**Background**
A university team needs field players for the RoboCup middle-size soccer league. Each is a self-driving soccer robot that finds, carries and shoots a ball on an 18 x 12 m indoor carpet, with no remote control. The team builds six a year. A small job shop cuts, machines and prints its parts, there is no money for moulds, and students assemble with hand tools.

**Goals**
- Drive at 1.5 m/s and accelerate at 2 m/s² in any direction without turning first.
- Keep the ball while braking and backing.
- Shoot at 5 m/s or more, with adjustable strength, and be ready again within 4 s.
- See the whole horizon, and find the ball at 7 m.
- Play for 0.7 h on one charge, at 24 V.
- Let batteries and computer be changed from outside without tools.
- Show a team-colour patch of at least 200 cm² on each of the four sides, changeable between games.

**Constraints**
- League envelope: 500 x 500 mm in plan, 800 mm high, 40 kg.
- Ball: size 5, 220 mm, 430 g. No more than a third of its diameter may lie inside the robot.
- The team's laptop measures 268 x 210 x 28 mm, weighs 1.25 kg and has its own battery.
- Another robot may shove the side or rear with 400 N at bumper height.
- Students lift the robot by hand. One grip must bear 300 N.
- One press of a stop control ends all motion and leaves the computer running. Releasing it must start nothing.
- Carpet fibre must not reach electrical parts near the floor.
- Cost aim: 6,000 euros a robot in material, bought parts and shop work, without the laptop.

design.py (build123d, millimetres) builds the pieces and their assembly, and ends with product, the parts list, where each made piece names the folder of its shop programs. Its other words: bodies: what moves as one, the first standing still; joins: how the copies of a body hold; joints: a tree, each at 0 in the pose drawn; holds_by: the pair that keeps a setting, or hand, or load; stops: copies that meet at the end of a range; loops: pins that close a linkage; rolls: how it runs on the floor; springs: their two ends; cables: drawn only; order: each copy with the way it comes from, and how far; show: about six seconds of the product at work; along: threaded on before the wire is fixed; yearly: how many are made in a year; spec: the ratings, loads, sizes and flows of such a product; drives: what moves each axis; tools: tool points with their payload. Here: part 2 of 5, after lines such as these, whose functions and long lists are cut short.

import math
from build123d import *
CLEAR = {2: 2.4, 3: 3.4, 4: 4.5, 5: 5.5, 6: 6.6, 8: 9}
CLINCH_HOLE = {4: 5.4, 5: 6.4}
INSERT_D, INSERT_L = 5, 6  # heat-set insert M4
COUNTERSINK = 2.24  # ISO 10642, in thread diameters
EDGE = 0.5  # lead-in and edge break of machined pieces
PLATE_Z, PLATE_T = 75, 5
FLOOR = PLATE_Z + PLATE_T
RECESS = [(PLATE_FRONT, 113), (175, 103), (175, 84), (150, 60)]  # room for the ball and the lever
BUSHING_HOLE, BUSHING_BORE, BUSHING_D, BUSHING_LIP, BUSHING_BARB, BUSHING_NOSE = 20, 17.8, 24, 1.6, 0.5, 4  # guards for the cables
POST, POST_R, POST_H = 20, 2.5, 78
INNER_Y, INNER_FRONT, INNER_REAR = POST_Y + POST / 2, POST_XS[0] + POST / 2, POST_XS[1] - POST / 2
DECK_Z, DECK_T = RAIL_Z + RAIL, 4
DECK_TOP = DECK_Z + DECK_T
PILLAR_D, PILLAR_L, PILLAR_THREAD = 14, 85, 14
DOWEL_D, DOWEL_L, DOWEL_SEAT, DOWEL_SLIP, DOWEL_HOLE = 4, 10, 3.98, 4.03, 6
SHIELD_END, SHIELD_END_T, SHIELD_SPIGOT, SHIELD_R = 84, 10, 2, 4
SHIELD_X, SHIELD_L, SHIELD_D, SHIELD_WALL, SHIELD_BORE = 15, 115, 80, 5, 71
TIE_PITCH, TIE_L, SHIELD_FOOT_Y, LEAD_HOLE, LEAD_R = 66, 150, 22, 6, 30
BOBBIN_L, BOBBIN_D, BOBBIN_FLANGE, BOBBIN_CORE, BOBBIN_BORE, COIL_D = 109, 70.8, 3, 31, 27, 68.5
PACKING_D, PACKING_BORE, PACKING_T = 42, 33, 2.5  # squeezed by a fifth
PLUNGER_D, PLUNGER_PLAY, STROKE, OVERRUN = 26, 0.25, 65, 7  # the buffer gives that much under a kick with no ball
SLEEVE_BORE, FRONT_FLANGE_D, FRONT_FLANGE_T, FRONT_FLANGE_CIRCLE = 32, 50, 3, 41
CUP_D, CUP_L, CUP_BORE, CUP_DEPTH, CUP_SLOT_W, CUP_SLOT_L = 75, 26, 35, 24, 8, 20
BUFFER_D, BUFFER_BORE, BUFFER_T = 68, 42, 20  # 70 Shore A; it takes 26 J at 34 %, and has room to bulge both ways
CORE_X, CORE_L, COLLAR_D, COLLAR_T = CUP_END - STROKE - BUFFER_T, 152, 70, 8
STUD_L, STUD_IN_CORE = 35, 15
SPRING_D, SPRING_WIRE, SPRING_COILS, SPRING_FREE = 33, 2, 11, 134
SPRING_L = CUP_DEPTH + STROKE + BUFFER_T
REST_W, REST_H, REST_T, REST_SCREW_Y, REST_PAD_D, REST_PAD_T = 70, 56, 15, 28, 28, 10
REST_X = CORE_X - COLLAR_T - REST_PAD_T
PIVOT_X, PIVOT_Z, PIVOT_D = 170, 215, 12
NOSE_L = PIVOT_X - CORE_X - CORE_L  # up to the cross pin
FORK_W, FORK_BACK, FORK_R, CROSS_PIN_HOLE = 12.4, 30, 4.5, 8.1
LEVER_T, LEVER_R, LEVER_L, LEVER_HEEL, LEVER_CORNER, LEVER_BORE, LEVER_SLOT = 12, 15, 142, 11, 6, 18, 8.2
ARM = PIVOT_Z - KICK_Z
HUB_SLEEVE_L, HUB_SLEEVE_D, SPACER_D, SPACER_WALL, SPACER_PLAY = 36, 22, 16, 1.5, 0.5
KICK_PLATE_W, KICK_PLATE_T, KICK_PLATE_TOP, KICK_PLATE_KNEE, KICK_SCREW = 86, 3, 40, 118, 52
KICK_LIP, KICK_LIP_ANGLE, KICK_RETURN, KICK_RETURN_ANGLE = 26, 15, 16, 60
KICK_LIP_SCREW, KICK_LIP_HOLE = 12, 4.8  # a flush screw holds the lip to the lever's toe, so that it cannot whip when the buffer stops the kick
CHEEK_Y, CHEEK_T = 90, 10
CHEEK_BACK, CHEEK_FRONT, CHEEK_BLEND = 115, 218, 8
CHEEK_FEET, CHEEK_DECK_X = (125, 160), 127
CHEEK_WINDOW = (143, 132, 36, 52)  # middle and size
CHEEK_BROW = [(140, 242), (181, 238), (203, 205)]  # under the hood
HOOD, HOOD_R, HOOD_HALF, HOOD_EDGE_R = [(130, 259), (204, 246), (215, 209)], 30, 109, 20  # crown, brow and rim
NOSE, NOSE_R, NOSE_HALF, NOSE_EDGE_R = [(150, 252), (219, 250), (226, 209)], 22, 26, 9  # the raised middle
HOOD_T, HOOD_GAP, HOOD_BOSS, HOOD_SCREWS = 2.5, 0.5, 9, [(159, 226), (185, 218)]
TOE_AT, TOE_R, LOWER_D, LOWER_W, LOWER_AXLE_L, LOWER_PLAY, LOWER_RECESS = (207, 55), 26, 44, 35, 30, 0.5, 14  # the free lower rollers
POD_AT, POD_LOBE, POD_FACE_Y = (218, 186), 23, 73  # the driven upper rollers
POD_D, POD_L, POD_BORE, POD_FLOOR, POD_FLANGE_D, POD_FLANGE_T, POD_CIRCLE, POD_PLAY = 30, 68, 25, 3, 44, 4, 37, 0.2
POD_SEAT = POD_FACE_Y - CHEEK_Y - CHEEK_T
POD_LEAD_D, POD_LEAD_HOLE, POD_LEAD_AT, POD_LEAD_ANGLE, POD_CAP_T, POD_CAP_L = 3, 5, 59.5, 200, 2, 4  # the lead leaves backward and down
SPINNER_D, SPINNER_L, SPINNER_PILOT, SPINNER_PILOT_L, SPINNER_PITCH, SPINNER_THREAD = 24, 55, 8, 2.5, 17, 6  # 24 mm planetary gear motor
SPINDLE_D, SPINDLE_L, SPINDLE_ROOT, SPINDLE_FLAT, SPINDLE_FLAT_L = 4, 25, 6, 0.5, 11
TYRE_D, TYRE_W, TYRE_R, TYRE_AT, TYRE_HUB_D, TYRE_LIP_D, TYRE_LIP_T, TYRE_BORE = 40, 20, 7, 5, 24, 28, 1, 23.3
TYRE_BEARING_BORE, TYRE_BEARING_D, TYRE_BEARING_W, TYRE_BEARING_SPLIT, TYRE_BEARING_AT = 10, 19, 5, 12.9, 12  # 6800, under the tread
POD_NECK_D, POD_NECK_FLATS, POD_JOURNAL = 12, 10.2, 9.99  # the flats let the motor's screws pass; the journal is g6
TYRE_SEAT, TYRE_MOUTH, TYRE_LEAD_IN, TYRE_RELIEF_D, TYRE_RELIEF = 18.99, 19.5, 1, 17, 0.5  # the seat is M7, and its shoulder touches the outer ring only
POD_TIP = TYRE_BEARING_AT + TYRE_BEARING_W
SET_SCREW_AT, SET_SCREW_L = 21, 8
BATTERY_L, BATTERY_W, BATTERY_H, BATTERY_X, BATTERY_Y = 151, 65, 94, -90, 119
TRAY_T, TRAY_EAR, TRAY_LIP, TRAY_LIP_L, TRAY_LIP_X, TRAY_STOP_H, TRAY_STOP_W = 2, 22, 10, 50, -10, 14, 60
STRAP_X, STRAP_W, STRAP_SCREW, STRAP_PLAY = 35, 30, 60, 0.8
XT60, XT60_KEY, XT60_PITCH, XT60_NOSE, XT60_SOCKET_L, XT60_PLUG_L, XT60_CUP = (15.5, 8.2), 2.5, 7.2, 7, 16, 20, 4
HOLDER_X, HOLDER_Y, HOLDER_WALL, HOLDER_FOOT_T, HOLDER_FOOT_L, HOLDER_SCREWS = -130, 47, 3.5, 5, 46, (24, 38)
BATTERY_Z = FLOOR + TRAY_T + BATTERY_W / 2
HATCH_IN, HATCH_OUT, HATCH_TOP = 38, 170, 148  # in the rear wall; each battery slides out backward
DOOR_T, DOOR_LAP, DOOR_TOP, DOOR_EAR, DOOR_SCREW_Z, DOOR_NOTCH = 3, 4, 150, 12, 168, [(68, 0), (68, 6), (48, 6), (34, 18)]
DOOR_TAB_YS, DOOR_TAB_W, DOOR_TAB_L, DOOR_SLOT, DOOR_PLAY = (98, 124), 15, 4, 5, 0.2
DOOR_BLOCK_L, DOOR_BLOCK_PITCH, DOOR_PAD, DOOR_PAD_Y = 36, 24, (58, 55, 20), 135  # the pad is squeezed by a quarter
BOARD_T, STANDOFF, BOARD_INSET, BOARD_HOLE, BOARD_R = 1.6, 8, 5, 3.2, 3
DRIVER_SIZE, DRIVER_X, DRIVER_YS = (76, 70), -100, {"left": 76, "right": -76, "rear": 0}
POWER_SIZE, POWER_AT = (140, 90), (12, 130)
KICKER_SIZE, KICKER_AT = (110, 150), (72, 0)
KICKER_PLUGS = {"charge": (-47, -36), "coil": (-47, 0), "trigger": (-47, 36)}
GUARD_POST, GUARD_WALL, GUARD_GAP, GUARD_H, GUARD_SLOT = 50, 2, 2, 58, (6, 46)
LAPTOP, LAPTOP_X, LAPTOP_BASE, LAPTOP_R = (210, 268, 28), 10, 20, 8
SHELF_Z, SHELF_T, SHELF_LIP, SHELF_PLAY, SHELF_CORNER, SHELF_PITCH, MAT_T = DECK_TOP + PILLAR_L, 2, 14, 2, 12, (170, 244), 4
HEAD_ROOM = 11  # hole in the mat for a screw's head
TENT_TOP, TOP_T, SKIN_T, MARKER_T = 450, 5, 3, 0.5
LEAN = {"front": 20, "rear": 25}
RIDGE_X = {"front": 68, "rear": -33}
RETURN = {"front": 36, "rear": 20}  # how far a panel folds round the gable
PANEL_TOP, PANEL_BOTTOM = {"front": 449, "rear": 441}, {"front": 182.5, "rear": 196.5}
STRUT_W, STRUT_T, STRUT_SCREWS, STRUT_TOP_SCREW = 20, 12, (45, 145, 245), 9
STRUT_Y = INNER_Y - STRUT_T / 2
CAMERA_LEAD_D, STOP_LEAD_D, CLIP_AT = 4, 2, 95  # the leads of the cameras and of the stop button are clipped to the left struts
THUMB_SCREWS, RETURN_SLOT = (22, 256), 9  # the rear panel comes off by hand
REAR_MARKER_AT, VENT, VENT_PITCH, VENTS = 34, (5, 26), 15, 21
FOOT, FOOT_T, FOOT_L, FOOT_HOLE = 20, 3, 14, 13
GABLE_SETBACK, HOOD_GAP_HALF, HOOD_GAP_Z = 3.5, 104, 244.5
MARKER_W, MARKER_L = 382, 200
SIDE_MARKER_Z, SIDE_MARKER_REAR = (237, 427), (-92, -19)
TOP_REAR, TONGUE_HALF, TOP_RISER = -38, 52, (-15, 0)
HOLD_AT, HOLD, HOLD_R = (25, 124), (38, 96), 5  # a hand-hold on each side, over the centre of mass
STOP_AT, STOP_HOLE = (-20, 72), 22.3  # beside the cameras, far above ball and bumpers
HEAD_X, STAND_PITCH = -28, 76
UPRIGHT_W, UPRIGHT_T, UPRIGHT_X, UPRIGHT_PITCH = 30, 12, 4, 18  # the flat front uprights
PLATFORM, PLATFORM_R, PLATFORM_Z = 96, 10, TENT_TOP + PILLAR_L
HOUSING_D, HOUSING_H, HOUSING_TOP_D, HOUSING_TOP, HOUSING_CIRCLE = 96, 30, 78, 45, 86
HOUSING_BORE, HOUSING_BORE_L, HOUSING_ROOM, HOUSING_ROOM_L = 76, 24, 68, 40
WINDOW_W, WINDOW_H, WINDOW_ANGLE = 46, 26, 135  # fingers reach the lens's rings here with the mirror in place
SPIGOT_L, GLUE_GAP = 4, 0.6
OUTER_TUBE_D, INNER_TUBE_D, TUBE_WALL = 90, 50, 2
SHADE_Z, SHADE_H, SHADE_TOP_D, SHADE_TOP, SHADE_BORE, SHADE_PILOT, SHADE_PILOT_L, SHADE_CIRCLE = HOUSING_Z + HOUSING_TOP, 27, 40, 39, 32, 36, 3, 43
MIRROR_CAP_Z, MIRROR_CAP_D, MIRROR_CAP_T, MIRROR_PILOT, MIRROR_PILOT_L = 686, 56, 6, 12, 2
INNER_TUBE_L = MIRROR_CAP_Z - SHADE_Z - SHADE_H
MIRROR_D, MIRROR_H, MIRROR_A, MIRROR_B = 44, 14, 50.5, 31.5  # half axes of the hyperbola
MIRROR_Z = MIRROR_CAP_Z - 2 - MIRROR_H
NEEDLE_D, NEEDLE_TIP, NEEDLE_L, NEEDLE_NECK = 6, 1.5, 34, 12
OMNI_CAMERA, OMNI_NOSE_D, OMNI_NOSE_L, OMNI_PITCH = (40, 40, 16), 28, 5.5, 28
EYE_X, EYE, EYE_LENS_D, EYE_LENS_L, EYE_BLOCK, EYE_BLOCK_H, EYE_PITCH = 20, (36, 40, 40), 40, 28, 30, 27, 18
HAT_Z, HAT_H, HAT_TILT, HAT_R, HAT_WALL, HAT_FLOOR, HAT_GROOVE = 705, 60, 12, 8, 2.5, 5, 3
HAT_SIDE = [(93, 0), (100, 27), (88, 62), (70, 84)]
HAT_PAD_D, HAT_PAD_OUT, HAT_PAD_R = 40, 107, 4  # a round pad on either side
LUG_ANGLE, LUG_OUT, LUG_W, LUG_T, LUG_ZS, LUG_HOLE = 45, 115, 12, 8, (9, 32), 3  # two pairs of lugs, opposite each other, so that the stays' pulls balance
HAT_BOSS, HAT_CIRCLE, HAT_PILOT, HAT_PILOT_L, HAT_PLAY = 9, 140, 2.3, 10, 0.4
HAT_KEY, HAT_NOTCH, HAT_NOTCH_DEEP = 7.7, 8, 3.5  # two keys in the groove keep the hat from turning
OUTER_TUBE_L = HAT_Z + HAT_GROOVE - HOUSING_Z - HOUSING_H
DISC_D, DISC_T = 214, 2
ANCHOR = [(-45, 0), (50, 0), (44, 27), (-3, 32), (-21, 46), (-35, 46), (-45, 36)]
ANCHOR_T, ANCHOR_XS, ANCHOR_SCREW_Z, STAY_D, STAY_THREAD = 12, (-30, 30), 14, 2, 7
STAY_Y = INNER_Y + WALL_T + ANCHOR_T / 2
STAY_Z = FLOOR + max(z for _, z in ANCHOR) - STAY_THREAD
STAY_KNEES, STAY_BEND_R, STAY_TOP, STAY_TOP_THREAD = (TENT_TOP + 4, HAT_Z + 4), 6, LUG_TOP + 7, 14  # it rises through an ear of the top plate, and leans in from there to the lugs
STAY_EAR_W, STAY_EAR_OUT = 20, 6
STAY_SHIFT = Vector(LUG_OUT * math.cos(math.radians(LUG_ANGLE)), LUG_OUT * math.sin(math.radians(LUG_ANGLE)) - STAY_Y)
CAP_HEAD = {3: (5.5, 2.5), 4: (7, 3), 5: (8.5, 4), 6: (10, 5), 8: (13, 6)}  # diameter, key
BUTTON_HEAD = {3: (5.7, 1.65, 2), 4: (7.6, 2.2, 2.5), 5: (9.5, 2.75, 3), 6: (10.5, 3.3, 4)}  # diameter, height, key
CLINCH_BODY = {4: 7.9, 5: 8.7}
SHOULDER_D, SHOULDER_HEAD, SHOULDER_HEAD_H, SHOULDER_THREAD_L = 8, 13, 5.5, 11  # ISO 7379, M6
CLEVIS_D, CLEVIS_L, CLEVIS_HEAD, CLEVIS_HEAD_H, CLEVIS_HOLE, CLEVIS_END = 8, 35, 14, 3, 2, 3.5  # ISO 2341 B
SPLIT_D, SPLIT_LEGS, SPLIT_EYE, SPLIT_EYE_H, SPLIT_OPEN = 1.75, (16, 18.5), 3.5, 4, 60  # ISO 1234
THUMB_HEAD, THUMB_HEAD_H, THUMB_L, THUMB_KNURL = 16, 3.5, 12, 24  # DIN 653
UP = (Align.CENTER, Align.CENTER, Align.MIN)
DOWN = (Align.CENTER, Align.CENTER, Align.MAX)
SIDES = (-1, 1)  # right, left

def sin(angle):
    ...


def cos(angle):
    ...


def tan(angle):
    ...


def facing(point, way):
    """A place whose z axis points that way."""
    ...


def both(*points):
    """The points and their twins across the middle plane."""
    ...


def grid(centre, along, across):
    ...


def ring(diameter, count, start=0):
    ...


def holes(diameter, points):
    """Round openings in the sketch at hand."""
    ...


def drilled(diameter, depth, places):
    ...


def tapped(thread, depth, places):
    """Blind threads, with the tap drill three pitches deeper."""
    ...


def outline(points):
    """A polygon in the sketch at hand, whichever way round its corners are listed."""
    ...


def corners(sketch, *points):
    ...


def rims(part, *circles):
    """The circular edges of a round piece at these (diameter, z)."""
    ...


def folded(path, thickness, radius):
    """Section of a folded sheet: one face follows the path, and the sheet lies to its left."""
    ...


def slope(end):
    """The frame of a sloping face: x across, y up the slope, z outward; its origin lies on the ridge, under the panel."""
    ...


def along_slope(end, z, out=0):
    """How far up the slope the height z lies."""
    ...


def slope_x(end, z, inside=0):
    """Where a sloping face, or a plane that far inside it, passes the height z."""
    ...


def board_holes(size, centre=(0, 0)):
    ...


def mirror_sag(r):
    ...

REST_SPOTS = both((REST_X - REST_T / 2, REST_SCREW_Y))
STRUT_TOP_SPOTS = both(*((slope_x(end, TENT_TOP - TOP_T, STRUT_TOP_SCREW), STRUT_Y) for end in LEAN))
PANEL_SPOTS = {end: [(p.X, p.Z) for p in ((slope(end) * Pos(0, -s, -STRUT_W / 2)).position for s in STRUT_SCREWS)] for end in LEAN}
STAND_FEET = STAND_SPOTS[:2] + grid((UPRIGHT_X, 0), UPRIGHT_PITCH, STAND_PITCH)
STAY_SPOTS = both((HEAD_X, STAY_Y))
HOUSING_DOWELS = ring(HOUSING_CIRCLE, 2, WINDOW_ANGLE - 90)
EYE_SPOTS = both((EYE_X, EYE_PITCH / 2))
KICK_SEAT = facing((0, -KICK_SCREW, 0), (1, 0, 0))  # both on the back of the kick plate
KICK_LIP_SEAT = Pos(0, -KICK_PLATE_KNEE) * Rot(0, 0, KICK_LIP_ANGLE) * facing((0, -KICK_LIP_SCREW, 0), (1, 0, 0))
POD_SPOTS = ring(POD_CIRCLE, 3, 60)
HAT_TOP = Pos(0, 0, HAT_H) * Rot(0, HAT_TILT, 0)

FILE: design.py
def make_shield_end():
    with BuildPart() as end:
        with BuildSketch():
            RectangleRounded(SHIELD_END, SHIELD_END, SHIELD_R)
        extrude(amount=-SHIELD_END_T)
        spigot = SHIELD_BORE - 0.15
        Cylinder(spigot / 2, SHIELD_SPIGOT, align=UP)
        through = SHIELD_END_T + SHIELD_SPIGOT
        drilled(SLEEVE_BORE, through, [(0, 0, SHIELD_SPIGOT)])
        drilled(LEAD_HOLE, through, [(0, LEAD_R, SHIELD_SPIGOT)])
        drilled(CLEAR[5], SHIELD_END_T, grid((0, 0), TIE_PITCH, TIE_PITCH))
        chamfer(rims(end, (SLEEVE_BORE, -SHIELD_END_T), (spigot, SHIELD_SPIGOT)), EDGE)
        tapped(6, 13, [facing((s * SHIELD_FOOT_Y, -SHIELD_END / 2, -SHIELD_END_T / 2), (0, -1, 0)) for s in SIDES])
        tapped(3, 7, [facing((*p, -SHIELD_END_T), (0, 0, -1)) for p in ring(FRONT_FLANGE_CIRCLE, 2)])
    return end.part


def tube(diameter, wall, length):
    with BuildPart() as piece:
        with BuildSketch():
            Circle(diameter / 2)
            Circle(diameter / 2 - wall, mode=Mode.SUBTRACT)
        extrude(amount=length)
    return piece.part


def make_shield_tube():
    with BuildPart() as shield:
        add(tube(SHIELD_D, (SHIELD_D - SHIELD_BORE) / 2, SHIELD_L))
        chamfer(rims(shield, (SHIELD_BORE, 0), (SHIELD_BORE, SHIELD_L)), EDGE)
    return shield.part


def make_bobbin():
    with BuildPart() as bobbin:
        Cylinder(BOBBIN_CORE / 2, BOBBIN_L, align=UP)
        with Locations((0, 0, 0), (0, 0, BOBBIN_L - BOBBIN_FLANGE)):
            Cylinder(BOBBIN_D / 2, BOBBIN_FLANGE, align=UP)
        drilled(BOBBIN_BORE, BOBBIN_L, [(0, 0, BOBBIN_L)])
        drilled(LEAD_HOLE, BOBBIN_FLANGE, [(0, LEAD_R, BOBBIN_FLANGE)])
    return bobbin.part


def make_bobbin_packing():
    """Presses the bobbin against the rear end of the shield."""
    return tube(PACKING_D, (PACKING_D - PACKING_BORE) / 2, PACKING_T)


def make_front_bush():
    length, seat = SHIELD_END_T + SHIELD_SPIGOT, SLEEVE_BORE - 0.1
    with BuildPart() as bush:
        Cylinder(seat / 2, length, align=DOWN)
        Cylinder(FRONT_FLANGE_D / 2, FRONT_FLANGE_T, align=UP)
        drilled(PLUNGER_D + PLUNGER_PLAY, length + FRONT_FLANGE_T, [(0, 0, FRONT_FLANGE_T)])
        chamfer(rims(bush, (seat, -length), (PLUNGER_D + PLUNGER_PLAY, -length)), EDGE)
        drilled(CLEAR[3], FRONT_FLANGE_T, [(*p, FRONT_FLANGE_T) for p in ring(FRONT_FLANGE_CIRCLE, 2)])
    return bush.part


def make_spring_cup():
    """The plunger's rear bush, with the spring's seat and the anvil for the buffer."""
    length = SHIELD_END_T + SHIELD_SPIGOT
    with BuildPart() as cup:
        Cylinder(SLEEVE_BORE / 2 + 0.04, length, align=DOWN)  # pressed in; the spring and each kick drive it against its shoulder
        Cylinder(CUP_D / 2, CUP_L, align=UP)
        drilled(PLUNGER_D + PLUNGER_PLAY, length + CUP_L, [(0, 0, CUP_L)])
        drilled(CUP_BORE, CUP_DEPTH, [(0, 0, CUP_L)])
        chamfer(rims(cup, (SLEEVE_BORE + 0.08, -length), (CUP_BORE, CUP_L), (CUP_D, CUP_L), (PLUNGER_D + PLUNGER_PLAY, CUP_L - CUP_DEPTH)), EDGE)
        with BuildSketch(Plane.XZ.offset(CUP_SLOT_W / 2 - LEAD_R)):  # for the coil's lead
            SlotOverall(2 * CUP_SLOT_L, CUP_SLOT_W, rotation=90)
        extrude(amount=-CUP_D / 2, mode=Mode.SUBTRACT)
    return cup.part


def make_plunger_core():
    """Its stud is locked in with compound; the nylon nose, screwed up against it, is kept from turning by the lever in its fork."""
    with BuildPart() as core:
        Cylinder(PLUNGER_D / 2, CORE_L, align=UP)
        chamfer(core.edges().filter_by(GeomType.CIRCLE), EDGE)
        tapped(10, STUD_IN_CORE + 2, [(0, 0, CORE_L)])
        tapped(8, 15, [facing((0, 0, 0), (0, 0, -1))])
    return core.part


def nose_blank():
    with BuildPart() as blank:
        with BuildSketch(Plane.XZ):
            with BuildLine():
                Polyline((0, NOSE_L + PLUNGER_D / 2), (0, 0), (PLUNGER_D / 2, 0), (PLUNGER_D / 2, NOSE_L))
                CenterArc((0, NOSE_L), PLUNGER_D / 2, 0, 90)
            make_face()
        revolve(axis=Axis.Z)
        chamfer(rims(blank, (PLUNGER_D, 0)), EDGE)
    return blank.part


def make_plunger_nose():
    with BuildPart() as nose:
        add(nose_blank())
        tapped(10, STUD_L - STUD_IN_CORE + 2, [facing((0, 0, 0), (0, 0, -1))])
        with BuildSketch(Plane.XZ):
            with Locations((0, NOSE_L)):
                RectangleRounded(FORK_W, 2 * FORK_BACK, FORK_R)
        extrude(amount=PLUNGER_D, both=True, mode=Mode.SUBTRACT)
        drilled(CROSS_PIN_HOLE, PLUNGER_D, [facing((PLUNGER_D / 2, 0, NOSE_L), (1, 0, 0))])
    return nose.part


def make_plunger_collar():
    with BuildPart() as collar:
        Cylinder(COLLAR_D / 2, COLLAR_T, align=UP)
        chamfer(collar.edges().filter_by(GeomType.CIRCLE), EDGE)
        with Locations((0, 0, COLLAR_T)):
            CounterSinkHole(CLEAR[8] / 2, COUNTERSINK * 8 / 2, counter_sink_angle=90)
    return collar.part


def make_buffer_ring():
    return tube(BUFFER_D, (BUFFER_D - BUFFER_BORE) / 2, BUFFER_T)


def make_return_spring():
    return tube(SPRING_D, SPRING_WIRE, SPRING_L)


def make_plunger_rest():
    """Takes the returning plunger, at 1.4 kN. It lies behind x = 0."""
    with BuildPart() as rest:
        Box(REST_T, REST_W, REST_H, align=(Align.MAX, Align.CENTER, Align.MIN))
        tapped(6, 13, [facing((x - REST_X, y, 0), (0, 0, -1)) for x, y in REST_SPOTS])
    return rest.part


def make_rest_pad():
    with BuildPart() as pad:
        Cylinder(REST_PAD_D / 2, REST_PAD_T, align=UP)
    return pad.part


def make_kick_lever():
    near, far = ARM - 1, round(math.hypot(ARM, STROKE + OVERRUN)) + 1  # where the cross pin runs
    heel, toe, knee = (-LEVER_HEEL, -LEVER_L), (LEVER_R + (LEVER_L - KICK_PLATE_KNEE) * tan(KICK_LIP_ANGLE), -LEVER_L), (LEVER_R, -KICK_PLATE_KNEE)
    with BuildPart() as lever:
        with BuildSketch() as side:
            with BuildLine():
                Polyline((-LEVER_R, 0), heel, toe, knee, (LEVER_R, 0))
                CenterArc((0, 0), LEVER_R, 0, 180)
            make_face()
            fillet(corners(side, heel, toe, knee), LEVER_CORNER)
            Circle(LEVER_BORE / 2, mode=Mode.SUBTRACT)
            with Locations((0, -(near + far) / 2)):
                SlotCenterToCenter(far - near, LEVER_SLOT, rotation=90, mode=Mode.SUBTRACT)
        extrude(amount=LEVER_T / 2, both=True)
        chamfer(rims(lever, (LEVER_BORE, LEVER_T / 2)), EDGE)
        tapped(4, 11, [Pos(LEVER_R, 0, 0) * seat for seat in (KICK_SEAT, KICK_LIP_SEAT)])
    return lever.part


def make_lever_sleeve():
    with BuildPart() as sleeve:
        Cylinder(LEVER_BORE / 2 + 0.02, HUB_SLEEVE_L)  # pressed in
        with Locations((0, 0, LEVER_T / 2)):
            Cylinder(HUB_SLEEVE_D / 2, (HUB_SLEEVE_L - LEVER_T) / 2, align=UP)
        Cylinder(PIVOT_D / 2 + 0.05, HUB_SLEEVE_L, mode=Mode.SUBTRACT)
        chamfer(rims(sleeve, (LEVER_BORE + 0.04, -HUB_SLEEVE_L / 2), (HUB_SLEEVE_D, HUB_SLEEVE_L / 2)), EDGE)
    return sleeve.part


def make_lever_shaft():
    with BuildPart() as shaft:
        Cylinder(PIVOT_D / 2, 2 * CHEEK_Y)
        chamfer(shaft.edges().filter_by(GeomType.CIRCLE), EDGE)
        tapped(6, 12, [facing((0, 0, s * CHEEK_Y), (0, 0, s)) for s in SIDES])
    return shaft.part


def make_lever_spacer():
    return tube(SPACER_D, SPACER_WALL, CHEEK_Y - HUB_SLEEVE_L / 2 - SPACER_PLAY)


def make_kick_plate():
    lip = (KICK_LIP * sin(KICK_LIP_ANGLE), -KICK_PLATE_KNEE - KICK_LIP * cos(KICK_LIP_ANGLE))  # bent forward, it lies flat on the ball and lifts it as the lever swings up
    edge = (lip[0] - KICK_RETURN * sin(KICK_RETURN_ANGLE), lip[1] - KICK_RETURN * cos(KICK_RETURN_ANGLE))  # turned back, out of the ball's reach
    with BuildPart() as plate:
        with BuildSketch():
            add(folded([(0, -KICK_PLATE_TOP), (0, -KICK_PLATE_KNEE), lip, edge], KICK_PLATE_T, KICK_PLATE_T))
        extrude(amount=KICK_PLATE_W / 2, both=True)
        fillet(plate.edges().filter_by(GeomType.LINE).filter_by(lambda e: abs(e.length - KICK_PLATE_T) < 0.01), LEVER_CORNER)
        drilled(CLEAR[4], KICK_PLATE_T, [KICK_SEAT * Pos(0, 0, KICK_PLATE_T)])
        with Locations(KICK_LIP_SEAT * Pos(0, 0, KICK_PLATE_T)):
            CounterSinkHole(KICK_LIP_HOLE / 2, COUNTERSINK * 4 / 2, KICK_PLATE_T, counter_sink_angle=90)
    return plate.part


# Ball cheeks, ball rollers and hood


def make_cheek():
    heel, back = RECESS[1][0], CHEEK_BROW[0][0]
    with BuildPart() as cheek:
        with BuildSketch(Plane.XZ) as side:
            outline([(CHEEK_BACK, FLOOR), (heel, FLOOR), (heel, TOE_AT[1] - TOE_R), (TOE_AT[0], TOE_AT[1] - TOE_R), (CHEEK_FRONT, TOE_AT[1]), (CHEEK_FRONT, POD_AT[1]),
                     *CHEEK_BROW[::-1], (back, DECK_Z), (CHEEK_BACK, DECK_Z)])
            fillet(corners(side, (heel, TOE_AT[1] - TOE_R), CHEEK_BROW[1]), 2 * CHEEK_BLEND)
            for centre, radius in ((TOE_AT, TOE_R), (POD_AT, POD_LOBE)):
                with Locations(centre):
                    Circle(radius)
            fillet(corners(side, (CHEEK_FRONT, TOE_AT[1] + TOE_R), (CHEEK_FRONT, POD_AT[1] - POD_LOBE), CHEEK_BROW[2]), CHEEK_BLEND)
            with Locations(CHEEK_WINDOW[:2]):
                RectangleRounded(*CHEEK_WINDOW[2:], 8, mode=Mode.SUBTRACT)
            holes(CLEAR[6], [(PIVOT_X, PIVOT_Z)])
            holes(POD_D + POD_PLAY, [POD_AT])
            holes(6, [TOE_AT])  # tapped
            holes(3, HOOD_SCREWS + [(Pos(*POD_AT) * Rot(0, 0, POD_LEAD_ANGLE) * Pos(*p)).position for p in POD_SPOTS])  # tapped
        extrude(amount=CHEEK_T / 2, both=True)
        tapped(5, 13, [facing((x, 0, FLOOR), (0, 0, -1)) for x in CHEEK_FEET])
        tapped(4, 11, [(CHEEK_DECK_X, 0, DECK_Z)])
    return cheek.part


def make_lower_roller():
    """A zone of a sphere; the head of its axle lies in the recess."""
    end, bore, floor = math.sqrt(LOWER_D**2 - LOWER_W**2) / 2, SHOULDER_D / 2 + 0.05, LOWER_AXLE_L - 2 * LOWER_PLAY
    with BuildPart() as roller:
        with BuildSketch(Plane.XZ):
            with BuildLine():
                Polyline((end, 0), (bore, 0), (bore, LOWER_W), (end, LOWER_W))
                ThreePointArc((end, LOWER_W), (LOWER_D / 2, LOWER_W / 2), (end, 0))
            make_face()
        revolve(axis=Axis.Z)
        drilled(LOWER_RECESS, LOWER_W - floor, [(0, 0, LOWER_W)])
    return roller.part


def make_motor_pod():
    """Carries a ball motor through its cheek, and takes the knocks for it: the tyre's bearing sits on its neck. The motor's face lies on z = 0."""
    with BuildPart() as pod:
        with Locations((0, 0, POD_FLOOR)):
            Cylinder(POD_D / 2, POD_L + POD_FLOOR, align=DOWN)
        with Locations((0, 0, POD_SEAT)):
            Cylinder(POD_FLANGE_D / 2, POD_FLANGE_T, align=DOWN)
        with BuildSketch(Plane.XY.offset(POD_FLOOR)):
            Circle(POD_NECK_D / 2)
            Rectangle(POD_D, POD_NECK_FLATS, mode=Mode.INTERSECT)
        extrude(amount=TYRE_BEARING_AT - POD_FLOOR)
        with Locations((0, 0, TYRE_BEARING_AT)):
            Cylinder(POD_JOURNAL / 2, TYRE_BEARING_W, align=UP)  # for the 6800 bearing
        drilled(POD_BORE, POD_L, [(0, 0, 0)])
        drilled(SPINNER_PILOT + 0.02, POD_TIP, [(0, 0, POD_TIP)])  # reamed
        chamfer(rims(pod, (POD_JOURNAL, POD_TIP)), 0.3)
        chamfer(rims(pod, (POD_D, POD_FLOOR), (POD_D, -POD_L), (POD_BORE, -POD_L), (POD_FLANGE_D, POD_SEAT), (POD_FLANGE_D, POD_SEAT - POD_FLANGE_T)), EDGE)
        drilled(CLEAR[3], POD_FLANGE_T, [(*p, POD_SEAT) for p in POD_SPOTS])
        drilled(POD_LEAD_HOLE, POD_D / 2, [facing((POD_D / 2, 0, -POD_LEAD_AT), (1, 0, 0))])
        with Locations(*((*p, POD_FLOOR) for p in ring(SPINNER_PITCH, 2, 90))):
            CounterSinkHole(CLEAR[3] / 2, COUNTERSINK * 3 / 2, depth=POD_FLOOR, counter_sink_angle=90)
    return pod.part


def make_tyre_hub():
    """It reaches over the pod's neck and runs on its own bearing. Its set screw bears on the shaft's flat, under the tyre; the ball presses the tyre against the lip."""
    seat, shoulder = TYRE_BEARING_AT - TYRE_AT, POD_TIP - TYRE_AT
    with BuildPart() as hub:
        Cylinder(TYRE_HUB_D / 2, TYRE_W, align=UP)
        Cylinder(TYRE_LIP_D / 2, TYRE_LIP_T, align=DOWN)
        drilled(SPINDLE_D + 0.02, TYRE_W + TYRE_LIP_T, [(0, 0, TYRE_W)])  # reamed
        with BuildSketch(Plane.XZ):
            outline([(0, -TYRE_LIP_T), (TYRE_MOUTH / 2, -TYRE_LIP_T), (TYRE_MOUTH / 2, seat - TYRE_LEAD_IN), (TYRE_SEAT / 2, seat), (TYRE_SEAT / 2, shoulder),
                     (TYRE_RELIEF_D / 2, shoulder), (TYRE_RELIEF_D / 2, shoulder + TYRE_RELIEF), (0, shoulder + TYRE_RELIEF)])
        revolve(axis=Axis.Z, mode=Mode.SUBTRACT)  # for the 6800 bearing
        chamfer(rims(hub, (TYRE_HUB_D, TYRE_W), (TYRE_MOUTH, -TYRE_LIP_T)), EDGE)
        drilled(3, TYRE_HUB_D / 2, [facing((TYRE_HUB_D / 2, 0, SET_SCREW_AT - TYRE_AT), (1, 0, 0))])  # tapped
    return hub.part


def make_ball_tyre():
    with BuildPart() as tyre:
        Cylinder(TYRE_D / 2, TYRE_W, align=UP)
        fillet(tyre.edges().filter_by(GeomType.CIRCLE), TYRE_R)
        drilled(TYRE_BORE, TYRE_W, [(0, 0, TYRE_W)])  # stretched by 3 % onto its hub
    return tyre.part


def bulge(side, brow_r, half, edge_r, inset):
    """A body with a round brow and round shoulders, or the room that far inside it."""
    crown, brow, rim = (Vector(*p) for p in side)
    foot = rim + (rim - brow) / 2
    with BuildPart() as body:
        with BuildSketch(Plane.XZ) as face:
            outline([(crown.X, foot.Y), (foot.X, foot.Y), side[1], side[0]])
            if inset:
                offset(amount=-inset, kind=Kind.INTERSECTION)
            fillet(corners(face, side[1]), brow_r - inset)
        extrude(amount=half - inset, both=True)
        fillet([e for e in body.edges().filter_by(Plane.XZ) if e.center().X > crown.X + inset + 1 and e.center().Z > foot.Y + inset + 1], edge_r - inset)
    return body.part


def make_hood():
    """It swells out of the front panel, and is screwed to the cheeks from the sides."""
    shapes, cheek = ((HOOD, HOOD_R, HOOD_HALF, HOOD_EDGE_R), (NOSE, NOSE_R, NOSE_HALF, NOSE_EDGE_R)), CHEEK_Y + CHEEK_T + 0.1
    skins, rooms = ([bulge(*shape, inset) for shape in shapes] for inset in (0, HOOD_T))
    with BuildPart() as hood:
        add(skins)
        add(rooms, mode=Mode.SUBTRACT)
        seats = [facing((x, s * cheek, z), (0, s, 0)) for x, z in HOOD_SCREWS for s in SIDES]
        with Locations(*seats):
            Cylinder(HOOD_BOSS / 2, HOOD_HALF - HOOD_T / 2 - cheek, align=UP)
            Cylinder(CLEAR[3] / 2, HOOD_HALF - cheek, align=UP, mode=Mode.SUBTRACT)
        split(bisect_by=Plane.XY.offset(HOOD[2][1]))
        split(bisect_by=Plane(slope("front")).offset(SKIN_T + HOOD_GAP))
    return hood.part


# Batteries, boards and laptop


def make_battery_tray():
    half, end = BATTERY_H / 2 + 2 * TRAY_T + 0.2, BATTERY_L / 2 + TRAY_T  # the bends guide the battery in, up to the stop
    with BuildPart() as tray:
        with BuildSketch(Plane.YZ.offset(TRAY_LIP_X)):
            add(folded([(-half, TRAY_LIP), (-half, 0), (half, 0), (half, TRAY_LIP)], TRAY_T, TRAY_T))
        extrude(amount=TRAY_LIP_L / 2, both=True)
        with BuildSketch(Plane.XZ):
            add(folded([(0, 0), (end, 0), (end, TRAY_STOP_H)], TRAY_T, TRAY_T))
        extrude(amount=TRAY_STOP_W / 2, both=True)
        with BuildSketch():
            RectangleRounded(BATTERY_L - 4 * TRAY_T, BATTERY_H - 6, 4)
            with Locations((STRAP_X, 0)):
                RectangleRounded(STRAP_W, BATTERY_H + 2 * TRAY_EAR, 4)
        extrude(amount=TRAY_T)
        drilled(CLEAR[4], TRAY_T, [(STRAP_X, s * STRAP_SCREW, TRAY_T) for s in SIDES])
    return tray.part


def make_battery_strap():
    """A hoop that the battery slides under."""
    leg, top, end = BATTERY_H / 2 + STRAP_PLAY, BATTERY_W + STRAP_PLAY, BATTERY_H / 2 + TRAY_EAR
    with BuildPart() as strap:
        with BuildSketch(Plane.YZ):
            add(folded([(-end, 0), (-leg, 0), (-leg, top), (leg, top), (leg, 0), (end, 0)], TRAY_T, TRAY_T))
        extrude(amount=STRAP_W / 2, both=True)
        drilled(CLEAR[4], TRAY_T, [(0, s * STRAP_SCREW, TRAY_T) for s in SIDES])
    return strap.part


def make_battery_pad():
    """Glued to the door, it presses the battery against the tray's stop."""
    with BuildPart() as pad:
        with BuildSketch():
            RectangleRounded(*DOOR_PAD[:2], 2)
        extrude(amount=DOOR_PAD[2])
    return pad.part


def make_battery_door():
    """Its tabs stand in the base plate, and a thumb screw holds its ear. Turned over, it serves the other side."""
    inner, outer = HATCH_IN - DOOR_LAP, HATCH_OUT + DOOR_LAP
    with BuildPart() as door:
        with BuildSketch() as face:
            outline([*((y, FLOOR + z) for y, z in DOOR_NOTCH), (inner, DOOR_TOP), (outer, DOOR_TOP), (outer, FLOOR)])  # notched for the wheel guard
            fillet(corners(face, (inner, DOOR_TOP), (outer, DOOR_TOP)), DOOR_LAP)
            with Locations((BATTERY_Y, DOOR_TOP)):
                SlotCenterToCenter(2 * (DOOR_SCREW_Z - DOOR_TOP), 2 * DOOR_EAR, rotation=90)
            with Locations(*((y, FLOOR) for y in DOOR_TAB_YS)):
                RectangleRounded(DOOR_TAB_W, 2 * DOOR_TAB_L, 2)
            holes(CLEAR[4], [(BATTERY_Y, DOOR_SCREW_Z)])
        extrude(amount=DOOR_T)
    return door.part


def make_door_block():
    """It hangs under the deck, and takes a door's thumb screw."""
    with BuildPart() as block:
        Box(POST, DOOR_BLOCK_L, POST, align=DOWN)
        tapped(4, 9, [(0, s * DOOR_BLOCK_PITCH / 2, 0) for s in SIDES])
        drilled(4, POST, [facing((POST / 2, 0, DOOR_SCREW_Z - DECK_Z), (1, 0, 0))])  # tapped
    return block.part

def make_socket_holder():
    width, level = XT60[1] + 2 * HOLDER_WALL, BATTERY_Z - FLOOR
    top = level + XT60[0] / 2 + HOLDER_WALL
    with BuildPart() as holder:
        with BuildSketch(Plane.XZ) as side:
            outline([(0, 0), (HOLDER_FOOT_L, 0), (HOLDER_FOOT_L, HOLDER_FOOT_T), (XT60_SOCKET_L, HOLDER_FOOT_T), (XT60_SOCKET_L, top), (0, top)])
            fillet(corners(side, (XT60_SOCKET_L, HOLDER_FOOT_T)), HOLDER_WALL)
        extrude(amount=width / 2, both=True)
        with Locations((0, 0, level)):
            Box(2 * XT60_SOCKET_L, XT60[1] + 0.1, XT60[0] + 0.1, mode=Mode.SUBTRACT)
        drilled(CLEAR[4], HOLDER_FOOT_T, [(x, 0, HOLDER_FOOT_T) for x in HOLDER_SCREWS])
    return holder.part


def bare_board(size):
    with BuildPart() as board:
        with BuildSketch():
            RectangleRounded(*size, BOARD_R)
            holes(BOARD_HOLE, board_holes(size))
        extrude(amount=BOARD_T)
    return board.part


def make_driver_board():
    return bare_board(DRIVER_SIZE)


def make_power_board():
    return bare_board(POWER_SIZE)


def make_kicker_board():
    return bare_board(KICKER_SIZE)


def make_capacitor_guard():
    """Keeps fingers off the 200 V board. Its origin lies under the lid."""
    along, across = (s + 2 * GUARD_GAP for s in KICKER_SIZE)
    with BuildPart() as guard:
        with BuildSketch(Plane.XY.offset(GUARD_WALL)):
            RectangleRounded(along + 2 * GUARD_WALL, across + 2 * GUARD_WALL, BOARD_R + GUARD_WALL)
        extrude(amount=-GUARD_H - GUARD_WALL)
        with BuildSketch():
            RectangleRounded(along, across, BOARD_R)
        extrude(amount=-GUARD_H, mode=Mode.SUBTRACT)
        with Locations(*((-along / 2, y, -GUARD_H) for _, y in KICKER_PLUGS.values())):
            Box(4 * GUARD_WALL, *GUARD_SLOT, align=UP, mode=Mode.SUBTRACT)  # one for each lead, half as wide as a finger
        with BuildSketch():
            with GridLocations(14, 0, 6, 1):
                SlotOverall(across / 2, 3, rotation=90)  # vents
            with Locations(*board_holes(KICKER_SIZE)):
                Circle(CLEAR[3] / 2)
        extrude(amount=GUARD_WALL, mode=Mode.SUBTRACT)
    return guard.part


def make_laptop_shelf():
    x, y = (s / 2 + SHELF_PLAY + SHELF_T for s in LAPTOP[:2])
    with BuildPart() as shelf:
        with BuildSketch(Plane.XZ):
            add(folded([(-x, SHELF_LIP), (-x, 0), (x, 0), (x, SHELF_LIP)], SHELF_T, SHELF_T))
        extrude(amount=y - SHELF_CORNER, both=True)
        with BuildSketch(Plane.YZ):
            add(folded([(-y, SHELF_LIP), (-y, 0), (y, 0), (y, SHELF_LIP)], SHELF_T, SHELF_T))
        extrude(amount=x - 3 * SHELF_CORNER, both=True)
        with BuildSketch():
            RectangleRounded(2 * x - 2 * SHELF_CORNER, 2 * y - 4 * SHELF_T - 4, 4)
        extrude(amount=SHELF_T)
        with BuildSketch():
            RectangleRounded(x, y, 10)  # lets the laptop breathe
            with Locations(*grid((0, 0), *SHELF_PITCH)):
                Circle(CLEAR[5] / 2)
        extrude(amount=SHELF_T, mode=Mode.SUBTRACT)
    return shelf.part


def make_laptop_mat():
    with BuildPart() as mat:
        with BuildSketch():
            RectangleRounded(LAPTOP[0] - SHELF_CORNER, LAPTOP[1] - 4, LAPTOP_R)
            RectangleRounded(LAPTOP[0] * 0.6, LAPTOP[1] * 0.6, LAPTOP_R, mode=Mode.SUBTRACT)
            holes(HEAD_ROOM, grid((0, 0), *SHELF_PITCH))
        extrude(amount=MAT_T)
    return mat.part


# Tent


def strut(end):
    lean, top = LEAN[end], TENT_TOP - TOP_T
    with BuildPart() as bar:
        with BuildSketch(Plane.YZ):
            outline([(along_slope(end, z, out), out) for z, out in ((DECK_TOP, 0), (DECK_TOP, -STRUT_W), (top, -STRUT_W), (top, 0))])
        extrude(amount=STRUT_T / 2, both=True)
        stations = [*(-s for s in (*STRUT_SCREWS, CLIP_AT)), along_slope(end, DECK_TOP + FOOT_HOLE, -STRUT_W / 2)]
        drilled(4, STRUT_T, [facing((STRUT_T / 2, s, -STRUT_W / 2), (1, 0, 0)) for s in stations])
        tapped(4, 11, [facing((0, along_slope(end, top, -STRUT_TOP_SCREW), -STRUT_TOP_SCREW), (0, cos(lean), sin(lean)))])
        if end == "rear":
            tapped(4, 11, [(0, -s, 0) for s in THUMB_SCREWS])
    return bar.part


def make_front_strut():
    return strut("front")


def make_rear_strut():
    return strut("rear")


def make_strut_foot():
    with BuildPart() as foot:
        with BuildSketch(Plane.YZ):
            outline([(0, 0), (FOOT, 0), (FOOT, FOOT_T), (FOOT_T, FOOT_T), (FOOT_T, FOOT), (0, FOOT)])
        extrude(amount=FOOT_L / 2, both=True)
        drilled(CLEAR[4], FOOT_T, [Pos(0, FOOT_HOLE, FOOT_T), facing((0, FOOT_T, FOOT_HOLE), (0, 1, 0))])
    return foot.part


def sloping_panel(end):
    half, deep = INNER_Y + SKIN_T, RETURN[end]
    top, bottom = along_slope(end, PANEL_TOP[end]), along_slope(end, PANEL_BOTTOM[end])
    with BuildPart() as panel:
        with BuildSketch(Plane.XZ.offset(-top)):
            add(folded([(-half, -deep), (-half, 0), (half, 0), (half, -deep)], SKIN_T, SKIN_T))
        extrude(amount=top - bottom)
        with BuildSketch(Plane.YZ):  # the returns end level with the rail
            outline([(bottom, -2 * SKIN_T), (bottom, -deep), (bottom + (deep - 2 * SKIN_T) * tan(LEAN[end]), -deep)])
            with Locations(*((-s, -STRUT_W / 2) for s in STRUT_SCREWS)):
                if end == "front":
                    Circle(CLEAR[4] / 2)
                else:  # level slots pass over the heads of the gables' screws
                    SlotCenterPoint((deep * sin(LEAN[end]), -deep * cos(LEAN[end])), (0, 0), RETURN_SLOT)
        extrude(amount=half + SKIN_T, both=True, mode=Mode.SUBTRACT)
        with BuildSketch():
            if end == "front":
                with Locations((0, bottom)):
                    RectangleRounded(2 * HOOD_GAP_HALF, 2 * (along_slope(end, HOOD_GAP_Z) - bottom), SKIN_T)
            else:  # air comes in here, and leaves by the hand-holds
                with Locations((0, -THUMB_SCREWS[1])), GridLocations(VENT_PITCH, 0, VENTS, 1):
                    SlotOverall(*VENT[::-1], rotation=90)
                with Locations(*((s * STRUT_Y, -down) for s in SIDES for down in THUMB_SCREWS)):
                    Circle(CLEAR[4] / 2)
        extrude(amount=SKIN_T, mode=Mode.SUBTRACT)
    return panel.part


def make_front_panel():
    return sloping_panel("front")


def make_rear_panel():
    return sloping_panel("rear")


def make_gable():
    with BuildPart() as gable:
        with BuildSketch():
            outline([(slope_x(end, z, GABLE_SETBACK), z) for end, z in (("rear", DECK_Z), ("front", DECK_Z), ("front", TENT_TOP), ("rear", TENT_TOP))])
            with Locations((HEAD_X, TENT_TOP)):
                Rectangle(STAY_EAR_W + 1, 2 * TOP_T + 1, mode=Mode.SUBTRACT)  # for the top plate's ear
            holes(CLEAR[4], PANEL_SPOTS["front"] + PANEL_SPOTS["rear"])
        extrude(amount=SKIN_T)
    return gable.part


def make_slope_marker():
    with BuildPart() as marker:
        with BuildSketch():
            Rectangle(MARKER_W, MARKER_L, align=(Align.CENTER, Align.MAX))
        extrude(amount=MARKER_T)
    return marker.part


def make_side_marker():
    with BuildPart() as marker:
        with BuildSketch():
            outline([*zip(SIDE_MARKER_REAR, SIDE_MARKER_Z), *((slope_x("front", z, RETURN["front"] + 0.5), z) for z in SIDE_MARKER_Z[::-1])])
        extrude(amount=MARKER_T)
    return marker.part


def make_top_plate():
    back, ear = HEAD_X - TONGUE_HALF, HEAD_X + STAY_EAR_W / 2
    with BuildPart() as plate:
        with BuildSketch() as plan:
            half = [(back, TONGUE_HALF), (TOP_REAR, TONGUE_HALF), (TOP_REAR, STAY_Y + STAY_EAR_OUT), (ear, STAY_Y + STAY_EAR_OUT), (ear, INNER_Y), (RIDGE_X["front"], INNER_Y)]
            outline(half + [(x, -y) for x, y in reversed(half)])
            fillet(corners(plan, *both(*half[:2])), PLATFORM_R)
            fillet(corners(plan, *both(*half[2:4])), STAY_EAR_OUT)
            with Locations(*both(HOLD_AT)):
                RectangleRounded(*HOLD, HOLD_R, mode=Mode.SUBTRACT)
            holes(STOP_HOLE, [STOP_AT])
            holes(BUSHING_HOLE, [TOP_RISER])
            holes(CLEAR[2], STAY_SPOTS)
            holes(CLEAR[5], STAND_FEET)
            holes(CLEAR[4], STRUT_TOP_SPOTS + EYE_SPOTS)
        extrude(amount=TOP_T)
    return plate.part


# Head


def make_camera_block():
    with BuildPart() as block:
        Box(EYE_BLOCK, EYE_BLOCK, EYE_BLOCK_H, align=UP)
        drilled(CLEAR[4], EYE_BLOCK_H, [(0, y, EYE_BLOCK_H) for _, y in EYE_SPOTS])
    return block.part


def make_stand_upright():
    with BuildPart() as upright:
        Box(UPRIGHT_W, UPRIGHT_T, PILLAR_L, align=UP)
        tapped(5, PILLAR_THREAD, [Pos(HEAD_X + STAND_PITCH / 2 - UPRIGHT_X, 0, PILLAR_L), *(facing((s * UPRIGHT_PITCH / 2, 0, 0), (0, 0, -1)) for s in SIDES)])
    return upright.part


def make_platform():
    with BuildPart() as platform:
        with BuildSketch():
            RectangleRounded(PLATFORM, PLATFORM, PLATFORM_R)
            holes(CLEAR[5], grid((0, 0), STAND_PITCH, STAND_PITCH))
            holes(CLEAR[4], ring(HOUSING_CIRCLE, 4))
            holes(CLEAR[3], grid((0, 0), OMNI_PITCH, OMNI_PITCH))
            holes(OMNI_NOSE_D, [(0, 0)])  # H7, centres the camera
            holes(DOWEL_SLIP, HOUSING_DOWELS)  # reamed, centre the mirror's housing
        extrude(amount=PLATE_T)
        chamfer(rims(platform, (OMNI_NOSE_D, 0)), EDGE)
    return platform.part


def make_camera_housing():
    spigot = OUTER_TUBE_D - 2 * TUBE_WALL - GLUE_GAP
    with BuildPart() as housing:
        for diameter, height in ((HOUSING_D, HOUSING_H), (spigot, HOUSING_H + SPIGOT_L), (HOUSING_TOP_D, HOUSING_TOP)):
            Cylinder(diameter / 2, height, align=UP)
        for diameter, height in ((HOUSING_BORE, HOUSING_BORE_L), (HOUSING_ROOM, HOUSING_ROOM_L), (SHADE_PILOT, HOUSING_TOP)):
            Cylinder(diameter / 2, height, align=UP, mode=Mode.SUBTRACT)
        chamfer(rims(housing, (HOUSING_D, 0), (HOUSING_D, HOUSING_H), (spigot, HOUSING_H + SPIGOT_L), (HOUSING_TOP_D, HOUSING_TOP), (HOUSING_BORE, 0)), EDGE)
        tapped(4, 9, [facing((*p, 0), (0, 0, -1)) for p in ring(HOUSING_CIRCLE, 4)])
        drilled(CLEAR[3], HOUSING_TOP - HOUSING_ROOM_L, [(*p, HOUSING_TOP) for p in ring(SHADE_CIRCLE, 3)])
        dowels = [facing((*p, 0), (0, 0, -1)) for p in HOUSING_DOWELS]
        drilled(DOWEL_SEAT, DOWEL_HOLE, dowels)
        drilled(DOWEL_D - 0.2, DOWEL_HOLE + 1, dowels)
        with Locations(Rot(0, 0, WINDOW_ANGLE)):
            Box(HOUSING_D, WINDOW_W, WINDOW_H, align=(Align.MIN, Align.CENTER, Align.MIN), mode=Mode.SUBTRACT)
    return housing.part


def make_lens_shade():
    spigot, pilot = INNER_TUBE_D - 2 * TUBE_WALL - GLUE_GAP, SHADE_PILOT - 0.1
    with BuildPart() as shade:
        for diameter, height in ((INNER_TUBE_D, SHADE_H), (spigot, SHADE_H + SPIGOT_L), (SHADE_TOP_D, SHADE_TOP)):
            Cylinder(diameter / 2, height, align=UP)
        Cylinder(pilot / 2, SHADE_PILOT_L, align=DOWN)
        drilled(SHADE_BORE, SHADE_TOP + SHADE_PILOT_L, [(0, 0, SHADE_TOP)])
        chamfer(rims(shade, (pilot, -SHADE_PILOT_L), (spigot, SHADE_H + SPIGOT_L), (SHADE_TOP_D, SHADE_TOP)), EDGE)
        tapped(3, 7, [facing((*p, 0), (0, 0, -1)) for p in ring(SHADE_CIRCLE, 3)])
    return shade.part


def make_inner_tube():
    return tube(INNER_TUBE_D, TUBE_WALL, INNER_TUBE_L)


def make_outer_tube():
    with BuildPart() as outer:
        add(tube(OUTER_TUBE_D, TUBE_WALL, OUTER_TUBE_L))
        with Locations((0, 0, OUTER_TUBE_L)):
            Box(HAT_NOTCH, 2 * OUTER_TUBE_D, HAT_NOTCH_DEEP, align=DOWN, mode=Mode.SUBTRACT)  # for the hat's keys
    return outer.part


def make_mirror_cap():
    spigot, drop, pilot = INNER_TUBE_D - 2 * TUBE_WALL - GLUE_GAP, MIRROR_CAP_Z - MIRROR_Z - MIRROR_H, MIRROR_PILOT - 0.06
    with BuildPart() as cap:
        Cylinder(MIRROR_CAP_D / 2, MIRROR_CAP_T, align=UP)
        Cylinder(spigot / 2, drop, align=DOWN)
        Cylinder(pilot / 2, drop + MIRROR_PILOT_L, align=DOWN)
        chamfer(rims(cap, (MIRROR_CAP_D, 0), (MIRROR_CAP_D, MIRROR_CAP_T), (spigot, -drop), (pilot, -drop - MIRROR_PILOT_L)), EDGE)
        drilled(CLEAR[3], 2 * MIRROR_CAP_T, [(0, 0, MIRROR_CAP_T)])
    return cap.part


def make_mirror():
    """A hyperboloid, turned as three arcs; the needle sits on a flat at its apex."""
    flat = NEEDLE_D / 2
    radii = [flat + (MIRROR_D / 2 - flat) * k / 6 for k in range(7)]
    curve = [(r, mirror_sag(r) - mirror_sag(flat)) for r in radii]
    with BuildPart() as mirror_:
        with BuildSketch(Plane.XZ):
            with BuildLine():
                for k in (0, 2, 4):
                    ThreePointArc(*curve[k:k + 3])
                Polyline(curve[-1], (MIRROR_D / 2, MIRROR_H), (CLEAR[3] / 2, MIRROR_H), (CLEAR[3] / 2, 0), curve[0])
            make_face()
        revolve(axis=Axis.Z)
        drilled(MIRROR_PILOT, MIRROR_PILOT_L + 0.5, [(0, 0, MIRROR_H)])
    return mirror_.part


def make_needle():
    with BuildPart() as needle:
        Cylinder(NEEDLE_D / 2, NEEDLE_NECK, align=DOWN)
        with Locations((0, 0, -NEEDLE_NECK)):
            Cone(NEEDLE_TIP / 2, NEEDLE_D / 2, NEEDLE_L - NEEDLE_NECK, align=DOWN)
        tapped(3, 9, [(0, 0, 0)])
    return needle.part


def hat_drum(inset, floor):
    foot, belly, shoulder, neck = ((r - inset, z) for r, z in HAT_SIDE)
    with BuildPart() as drum:
        with BuildSketch(Plane.XZ) as section:
            with BuildLine():
                Polyline(shoulder, neck, (0, neck[1]), (0, 0), foot)
                TangentArc(belly, foot, tangent=(0, -1))
                TangentArc(belly, shoulder, tangent=(0, 1))
            make_face()
            if floor:
                Rectangle(2 * belly[0], 2 * floor, mode=Mode.SUBTRACT)
            fillet(corners(section, foot), HAT_R)
        revolve(axis=Axis.Z)
    return drum.part


def make_hat():
    skin, room, belly = hat_drum(0, 0), hat_drum(HAT_WALL, HAT_FLOOR), HAT_SIDE[1]
    with BuildPart() as hat:
        with BuildSketch(Plane.XZ.offset(-HAT_PAD_OUT)), Locations((0, belly[1])):
            Circle(HAT_PAD_D / 2)
        extrude(amount=2 * HAT_PAD_OUT)
        fillet(hat.edges().filter_by(GeomType.CIRCLE), HAT_PAD_R)
        add(skin)
        for z in LUG_ZS:
            with BuildSketch(Plane.XY.offset(z)):
                SlotCenterToCenter(2 * LUG_OUT, LUG_W, rotation=LUG_ANGLE)
                holes(LUG_HOLE, ring(2 * LUG_OUT, 2, LUG_ANGLE))
            extrude(amount=LUG_T)
        add(room, mode=Mode.SUBTRACT)
        screws = [HAT_TOP * Pos(*p) for p in ring(HAT_CIRCLE, 4, 45)]
        with Locations(*((p.position.X, p.position.Y, HAT_FLOOR) for p in screws)):
            Cylinder(HAT_BOSS / 2, HAT_SIDE[3][1] - HAT_FLOOR, align=UP)
        split(bisect_by=Plane(HAT_TOP), keep=Keep.BOTTOM)
        drilled(HAT_PILOT, HAT_PILOT_L, screws)
        with BuildSketch():  # groove for the outer tube
            Circle(OUTER_TUBE_D / 2 + HAT_PLAY)
            Circle(OUTER_TUBE_D / 2 - TUBE_WALL - HAT_PLAY, mode=Mode.SUBTRACT)
            Rectangle(HAT_KEY, 2 * OUTER_TUBE_D, mode=Mode.SUBTRACT)
        extrude(amount=HAT_GROOVE, mode=Mode.SUBTRACT)
    return hat.part


def make_top_marker():
    with BuildPart() as marker:
        with BuildSketch():
            Circle(DISC_D / 2)
            holes(CLEAR[3], ring(HAT_CIRCLE, 4, 45))
        extrude(amount=DISC_T)
    return marker.part


def stay_path():
    """Its foot, knees and head, as (out, up)."""
    return [(out, z - STAY_Z) for out, z in ((0, STAY_Z), (0, STAY_KNEES[0]), (STAY_SHIFT.length, STAY_KNEES[1]), (STAY_SHIFT.length, STAY_TOP))]


def make_stay():
    with BuildPart() as stay:
        with BuildLine(Plane.XZ) as wire:
            FilletPolyline(*stay_path(), radius=STAY_BEND_R)
        with BuildSketch():
            Circle(STAY_D / 2)
        sweep(path=wire.line)
    return stay.part


def make_stay_anchor():
    with BuildPart() as anchor:
        with BuildSketch() as side:
            outline(ANCHOR)
            fillet(corners(side, *ANCHOR[2:]), 4)
            holes(4, [(x, ANCHOR_SCREW_Z) for x in ANCHOR_XS])  # tapped
        extrude(amount=ANCHOR_T)
        tapped(2, STAY_THREAD + 1, [facing((HEAD_X, STAY_Z + STAY_THREAD - FLOOR, ANCHOR_T / 2), (0, 1, 0))])
    return anchor.part


# Bought parts


def hexagon(across_flats, z, height, mode=Mode.ADD):
    with BuildSketch(Plane.XY.offset(z), mode=Mode.PRIVATE) as section:
        RegularPolygon(across_flats / 2, 6, major_radius=False)
    extrude(section.sketch, amount=height, dir=(0, 0, 1), mode=mode)


def make_cap_screw(d, length):  # ISO 4762
    head, key = CAP_HEAD[d]
    with BuildPart() as screw:
        Cylinder(head / 2, d, align=UP)
        Cylinder(d / 2, length, align=DOWN)
        chamfer(rims(screw, (head, d), (d, -length)), d / 10)
        hexagon(key, d, -0.55 * d, Mode.SUBTRACT)
    return screw.part


def make_button_screw(d, length):  # ISO 7380
    head, height, key = BUTTON_HEAD[d]
    with BuildPart() as screw:
        with BuildSketch(Plane.XZ):
            with BuildLine():
                Polyline((0.62 * key, height), (0, height), (0, -length), (0.4 * d, -length), (d / 2, d / 10 - length), (d / 2, 0), (head / 2, 0), (head / 2, 0.15 * height))
                RadiusArc((head / 2, 0.15 * height), (0.62 * key, height), -0.6 * head)
            make_face()
        revolve(axis=Axis.Z)
        hexagon(key, height, -0.6 * height, Mode.SUBTRACT)
    return screw.part


def make_countersunk_screw(d, length):  # ISO 10642
    with BuildPart() as screw:
        Cone(d / 2, COUNTERSINK * d / 2, (COUNTERSINK - 1) * d / 2, align=DOWN)
        Cylinder(d / 2, length, align=DOWN)
        hexagon(CAP_HEAD[d][1] - 1, 0, -0.44 * d, Mode.SUBTRACT)
    return screw.part


def make_shoulder_screw(length):  # ISO 7379
    """Its shoulder stands on z = 0, and its thread points down."""
    with BuildPart() as screw:
        Cylinder(SHOULDER_D / 2, length, align=UP)
        Cylinder(3, SHOULDER_THREAD_L, align=DOWN)
        with Locations((0, 0, length)):
            Cylinder(SHOULDER_HEAD / 2, SHOULDER_HEAD_H, align=UP)
        chamfer(rims(screw, (SHOULDER_HEAD, length + SHOULDER_HEAD_H), (6, -SHOULDER_THREAD_L)), 0.6)
        hexagon(4, length + SHOULDER_HEAD_H, -3.3, Mode.SUBTRACT)
    return screw.part


def make_set_screw(d, length):  # ISO 4026
    with BuildPart() as screw:
        Cylinder(d / 2, length, align=DOWN)
        chamfer(rims(screw, (d, -length)), 0.12 * d)
        hexagon(d / 2, 0, -d, Mode.SUBTRACT)
    return screw.part


def make_tapping_screw(d, length):
    with BuildPart() as screw:
        Cylinder(0.95 * d, 2.4, align=UP)
        fillet(screw.edges().group_by(Axis.Z)[-1], 1.2)
        Cylinder(d / 2, length - 2.3, align=DOWN)
        with Locations((0, 0, -length)):
            Cone(0.3, d / 2, 2.3, align=UP)
        with Locations(Pos(0, 0, 2.4), Pos(0, 0, 2.4) * Rot(0, 0, 90)):
            Box(2.8, 0.6, 1.2, align=DOWN, mode=Mode.SUBTRACT)
    return screw.part


def make_thumb_screw():
    with BuildPart() as screw:
        Cylinder(THUMB_HEAD / 2, THUMB_HEAD_H, align=UP)
        Cylinder(2, THUMB_L, align=DOWN)
        chamfer(rims(screw, (THUMB_HEAD, THUMB_HEAD_H), (4, -THUMB_L)), 0.4)
        with PolarLocations(THUMB_HEAD / 2, THUMB_KNURL):
            Box(0.8, 0.8, THUMB_HEAD_H, rotation=(0, 0, 45), align=UP, mode=Mode.SUBTRACT)
    return screw.part


def make_nut(d, across_flats, height, collar=0):
    with BuildPart() as nut:
        hexagon(across_flats, 0, height)
        if collar:
            Cylinder(across_flats / 2 - 0.3, height + collar, align=UP)  # holds the nylon ring
        Cylinder(d / 2, height + collar, align=UP, mode=Mode.SUBTRACT)
    return nut.part


def make_washer(bore, outside, thickness):
    return tube(outside, (outside - bore) / 2, thickness)


def make_clinch_nut(d):
    with BuildPart() as nut:
        Cylinder(CLINCH_BODY[d] / 2, 2, align=UP)
        Cylinder(CLINCH_HOLE[d] / 2, 0.9, align=DOWN)
        Cylinder(d / 2, 4, mode=Mode.SUBTRACT)
    return nut.part


def make_insert():
    with BuildPart() as insert:
        Cylinder(INSERT_D / 2, INSERT_L, align=DOWN)
        drilled(4, INSERT_L, [(0, 0, 0)])
    return insert.part


def make_dowel(d, length):  # ISO 2338
    with BuildPart() as pin:
        Cylinder(d / 2, length, align=UP)
        chamfer(pin.edges().filter_by(GeomType.CIRCLE), d / 10)
    return pin.part


def make_clevis_pin():
    with BuildPart() as pin:
        Cylinder(CLEVIS_D / 2, CLEVIS_L, align=DOWN)
        tip = pin.faces().sort_by(Axis.Z)[0]
        chamfer(tip.edges(), 0.8, 2, reference=tip)
        Cylinder(CLEVIS_HEAD / 2, CLEVIS_HEAD_H, align=UP)
        chamfer(rims(pin, (CLEVIS_HEAD, CLEVIS_HEAD_H)), 1)
        drilled(CLEVIS_HOLE, CLEVIS_D, [facing((0, CLEVIS_D / 2, CLEVIS_END - CLEVIS_L), (0, 1, 0))])
    return pin.part


def make_split_pin():
    """Half-round wire, with its legs opened behind the clevis pin."""
    gap = 0.01 * SPLIT_D
    r, h = (SPLIT_EYE - SPLIT_D) / 2 + gap, SPLIT_EYE_H - SPLIT_EYE / 2
    foot = (h * h + gap * gap - r * r) / (2 * (r - gap))
    x, z = (foot + gap) * r / (foot + r), foot * h / (foot + r)
    with BuildPart() as pin:
        for side, length in zip((1, -1), SPLIT_LEGS[::-1]):
            with BuildSketch() as section:
                Circle(SPLIT_D / 2)
                with Locations((side * (gap - SPLIT_D), 0)):
                    Rectangle(2 * SPLIT_D, 2 * SPLIT_D, mode=Mode.SUBTRACT)
            knee = Vector(side * (gap + SPLIT_D * (1 - cos(SPLIT_OPEN))), -CLEVIS_D - SPLIT_D * sin(SPLIT_OPEN))
            tail = length - CLEVIS_D - SPLIT_D * math.radians(SPLIT_OPEN)
            with BuildLine(Plane.XZ) as leg:
                Line((side * gap, 0), (side * gap, -CLEVIS_D))
                TangentArc((side * gap, -CLEVIS_D), knee, tangent=(0, -1))
                Line(knee, knee + Vector(side * sin(SPLIT_OPEN), -cos(SPLIT_OPEN)) * tail)
            sweep(section.sketch, path=leg.line)
        with BuildLine(Plane.XZ) as eye:
            neck = TangentArc((-gap, 0), (-x, z), tangent=(0, 1))
            loop = TangentArc((-x, z), (x, z), tangent=neck % 1)
            TangentArc((x, z), (gap, 0), tangent=loop % 1)
        sweep(section.sketch, path=eye.line)
    return pin.part
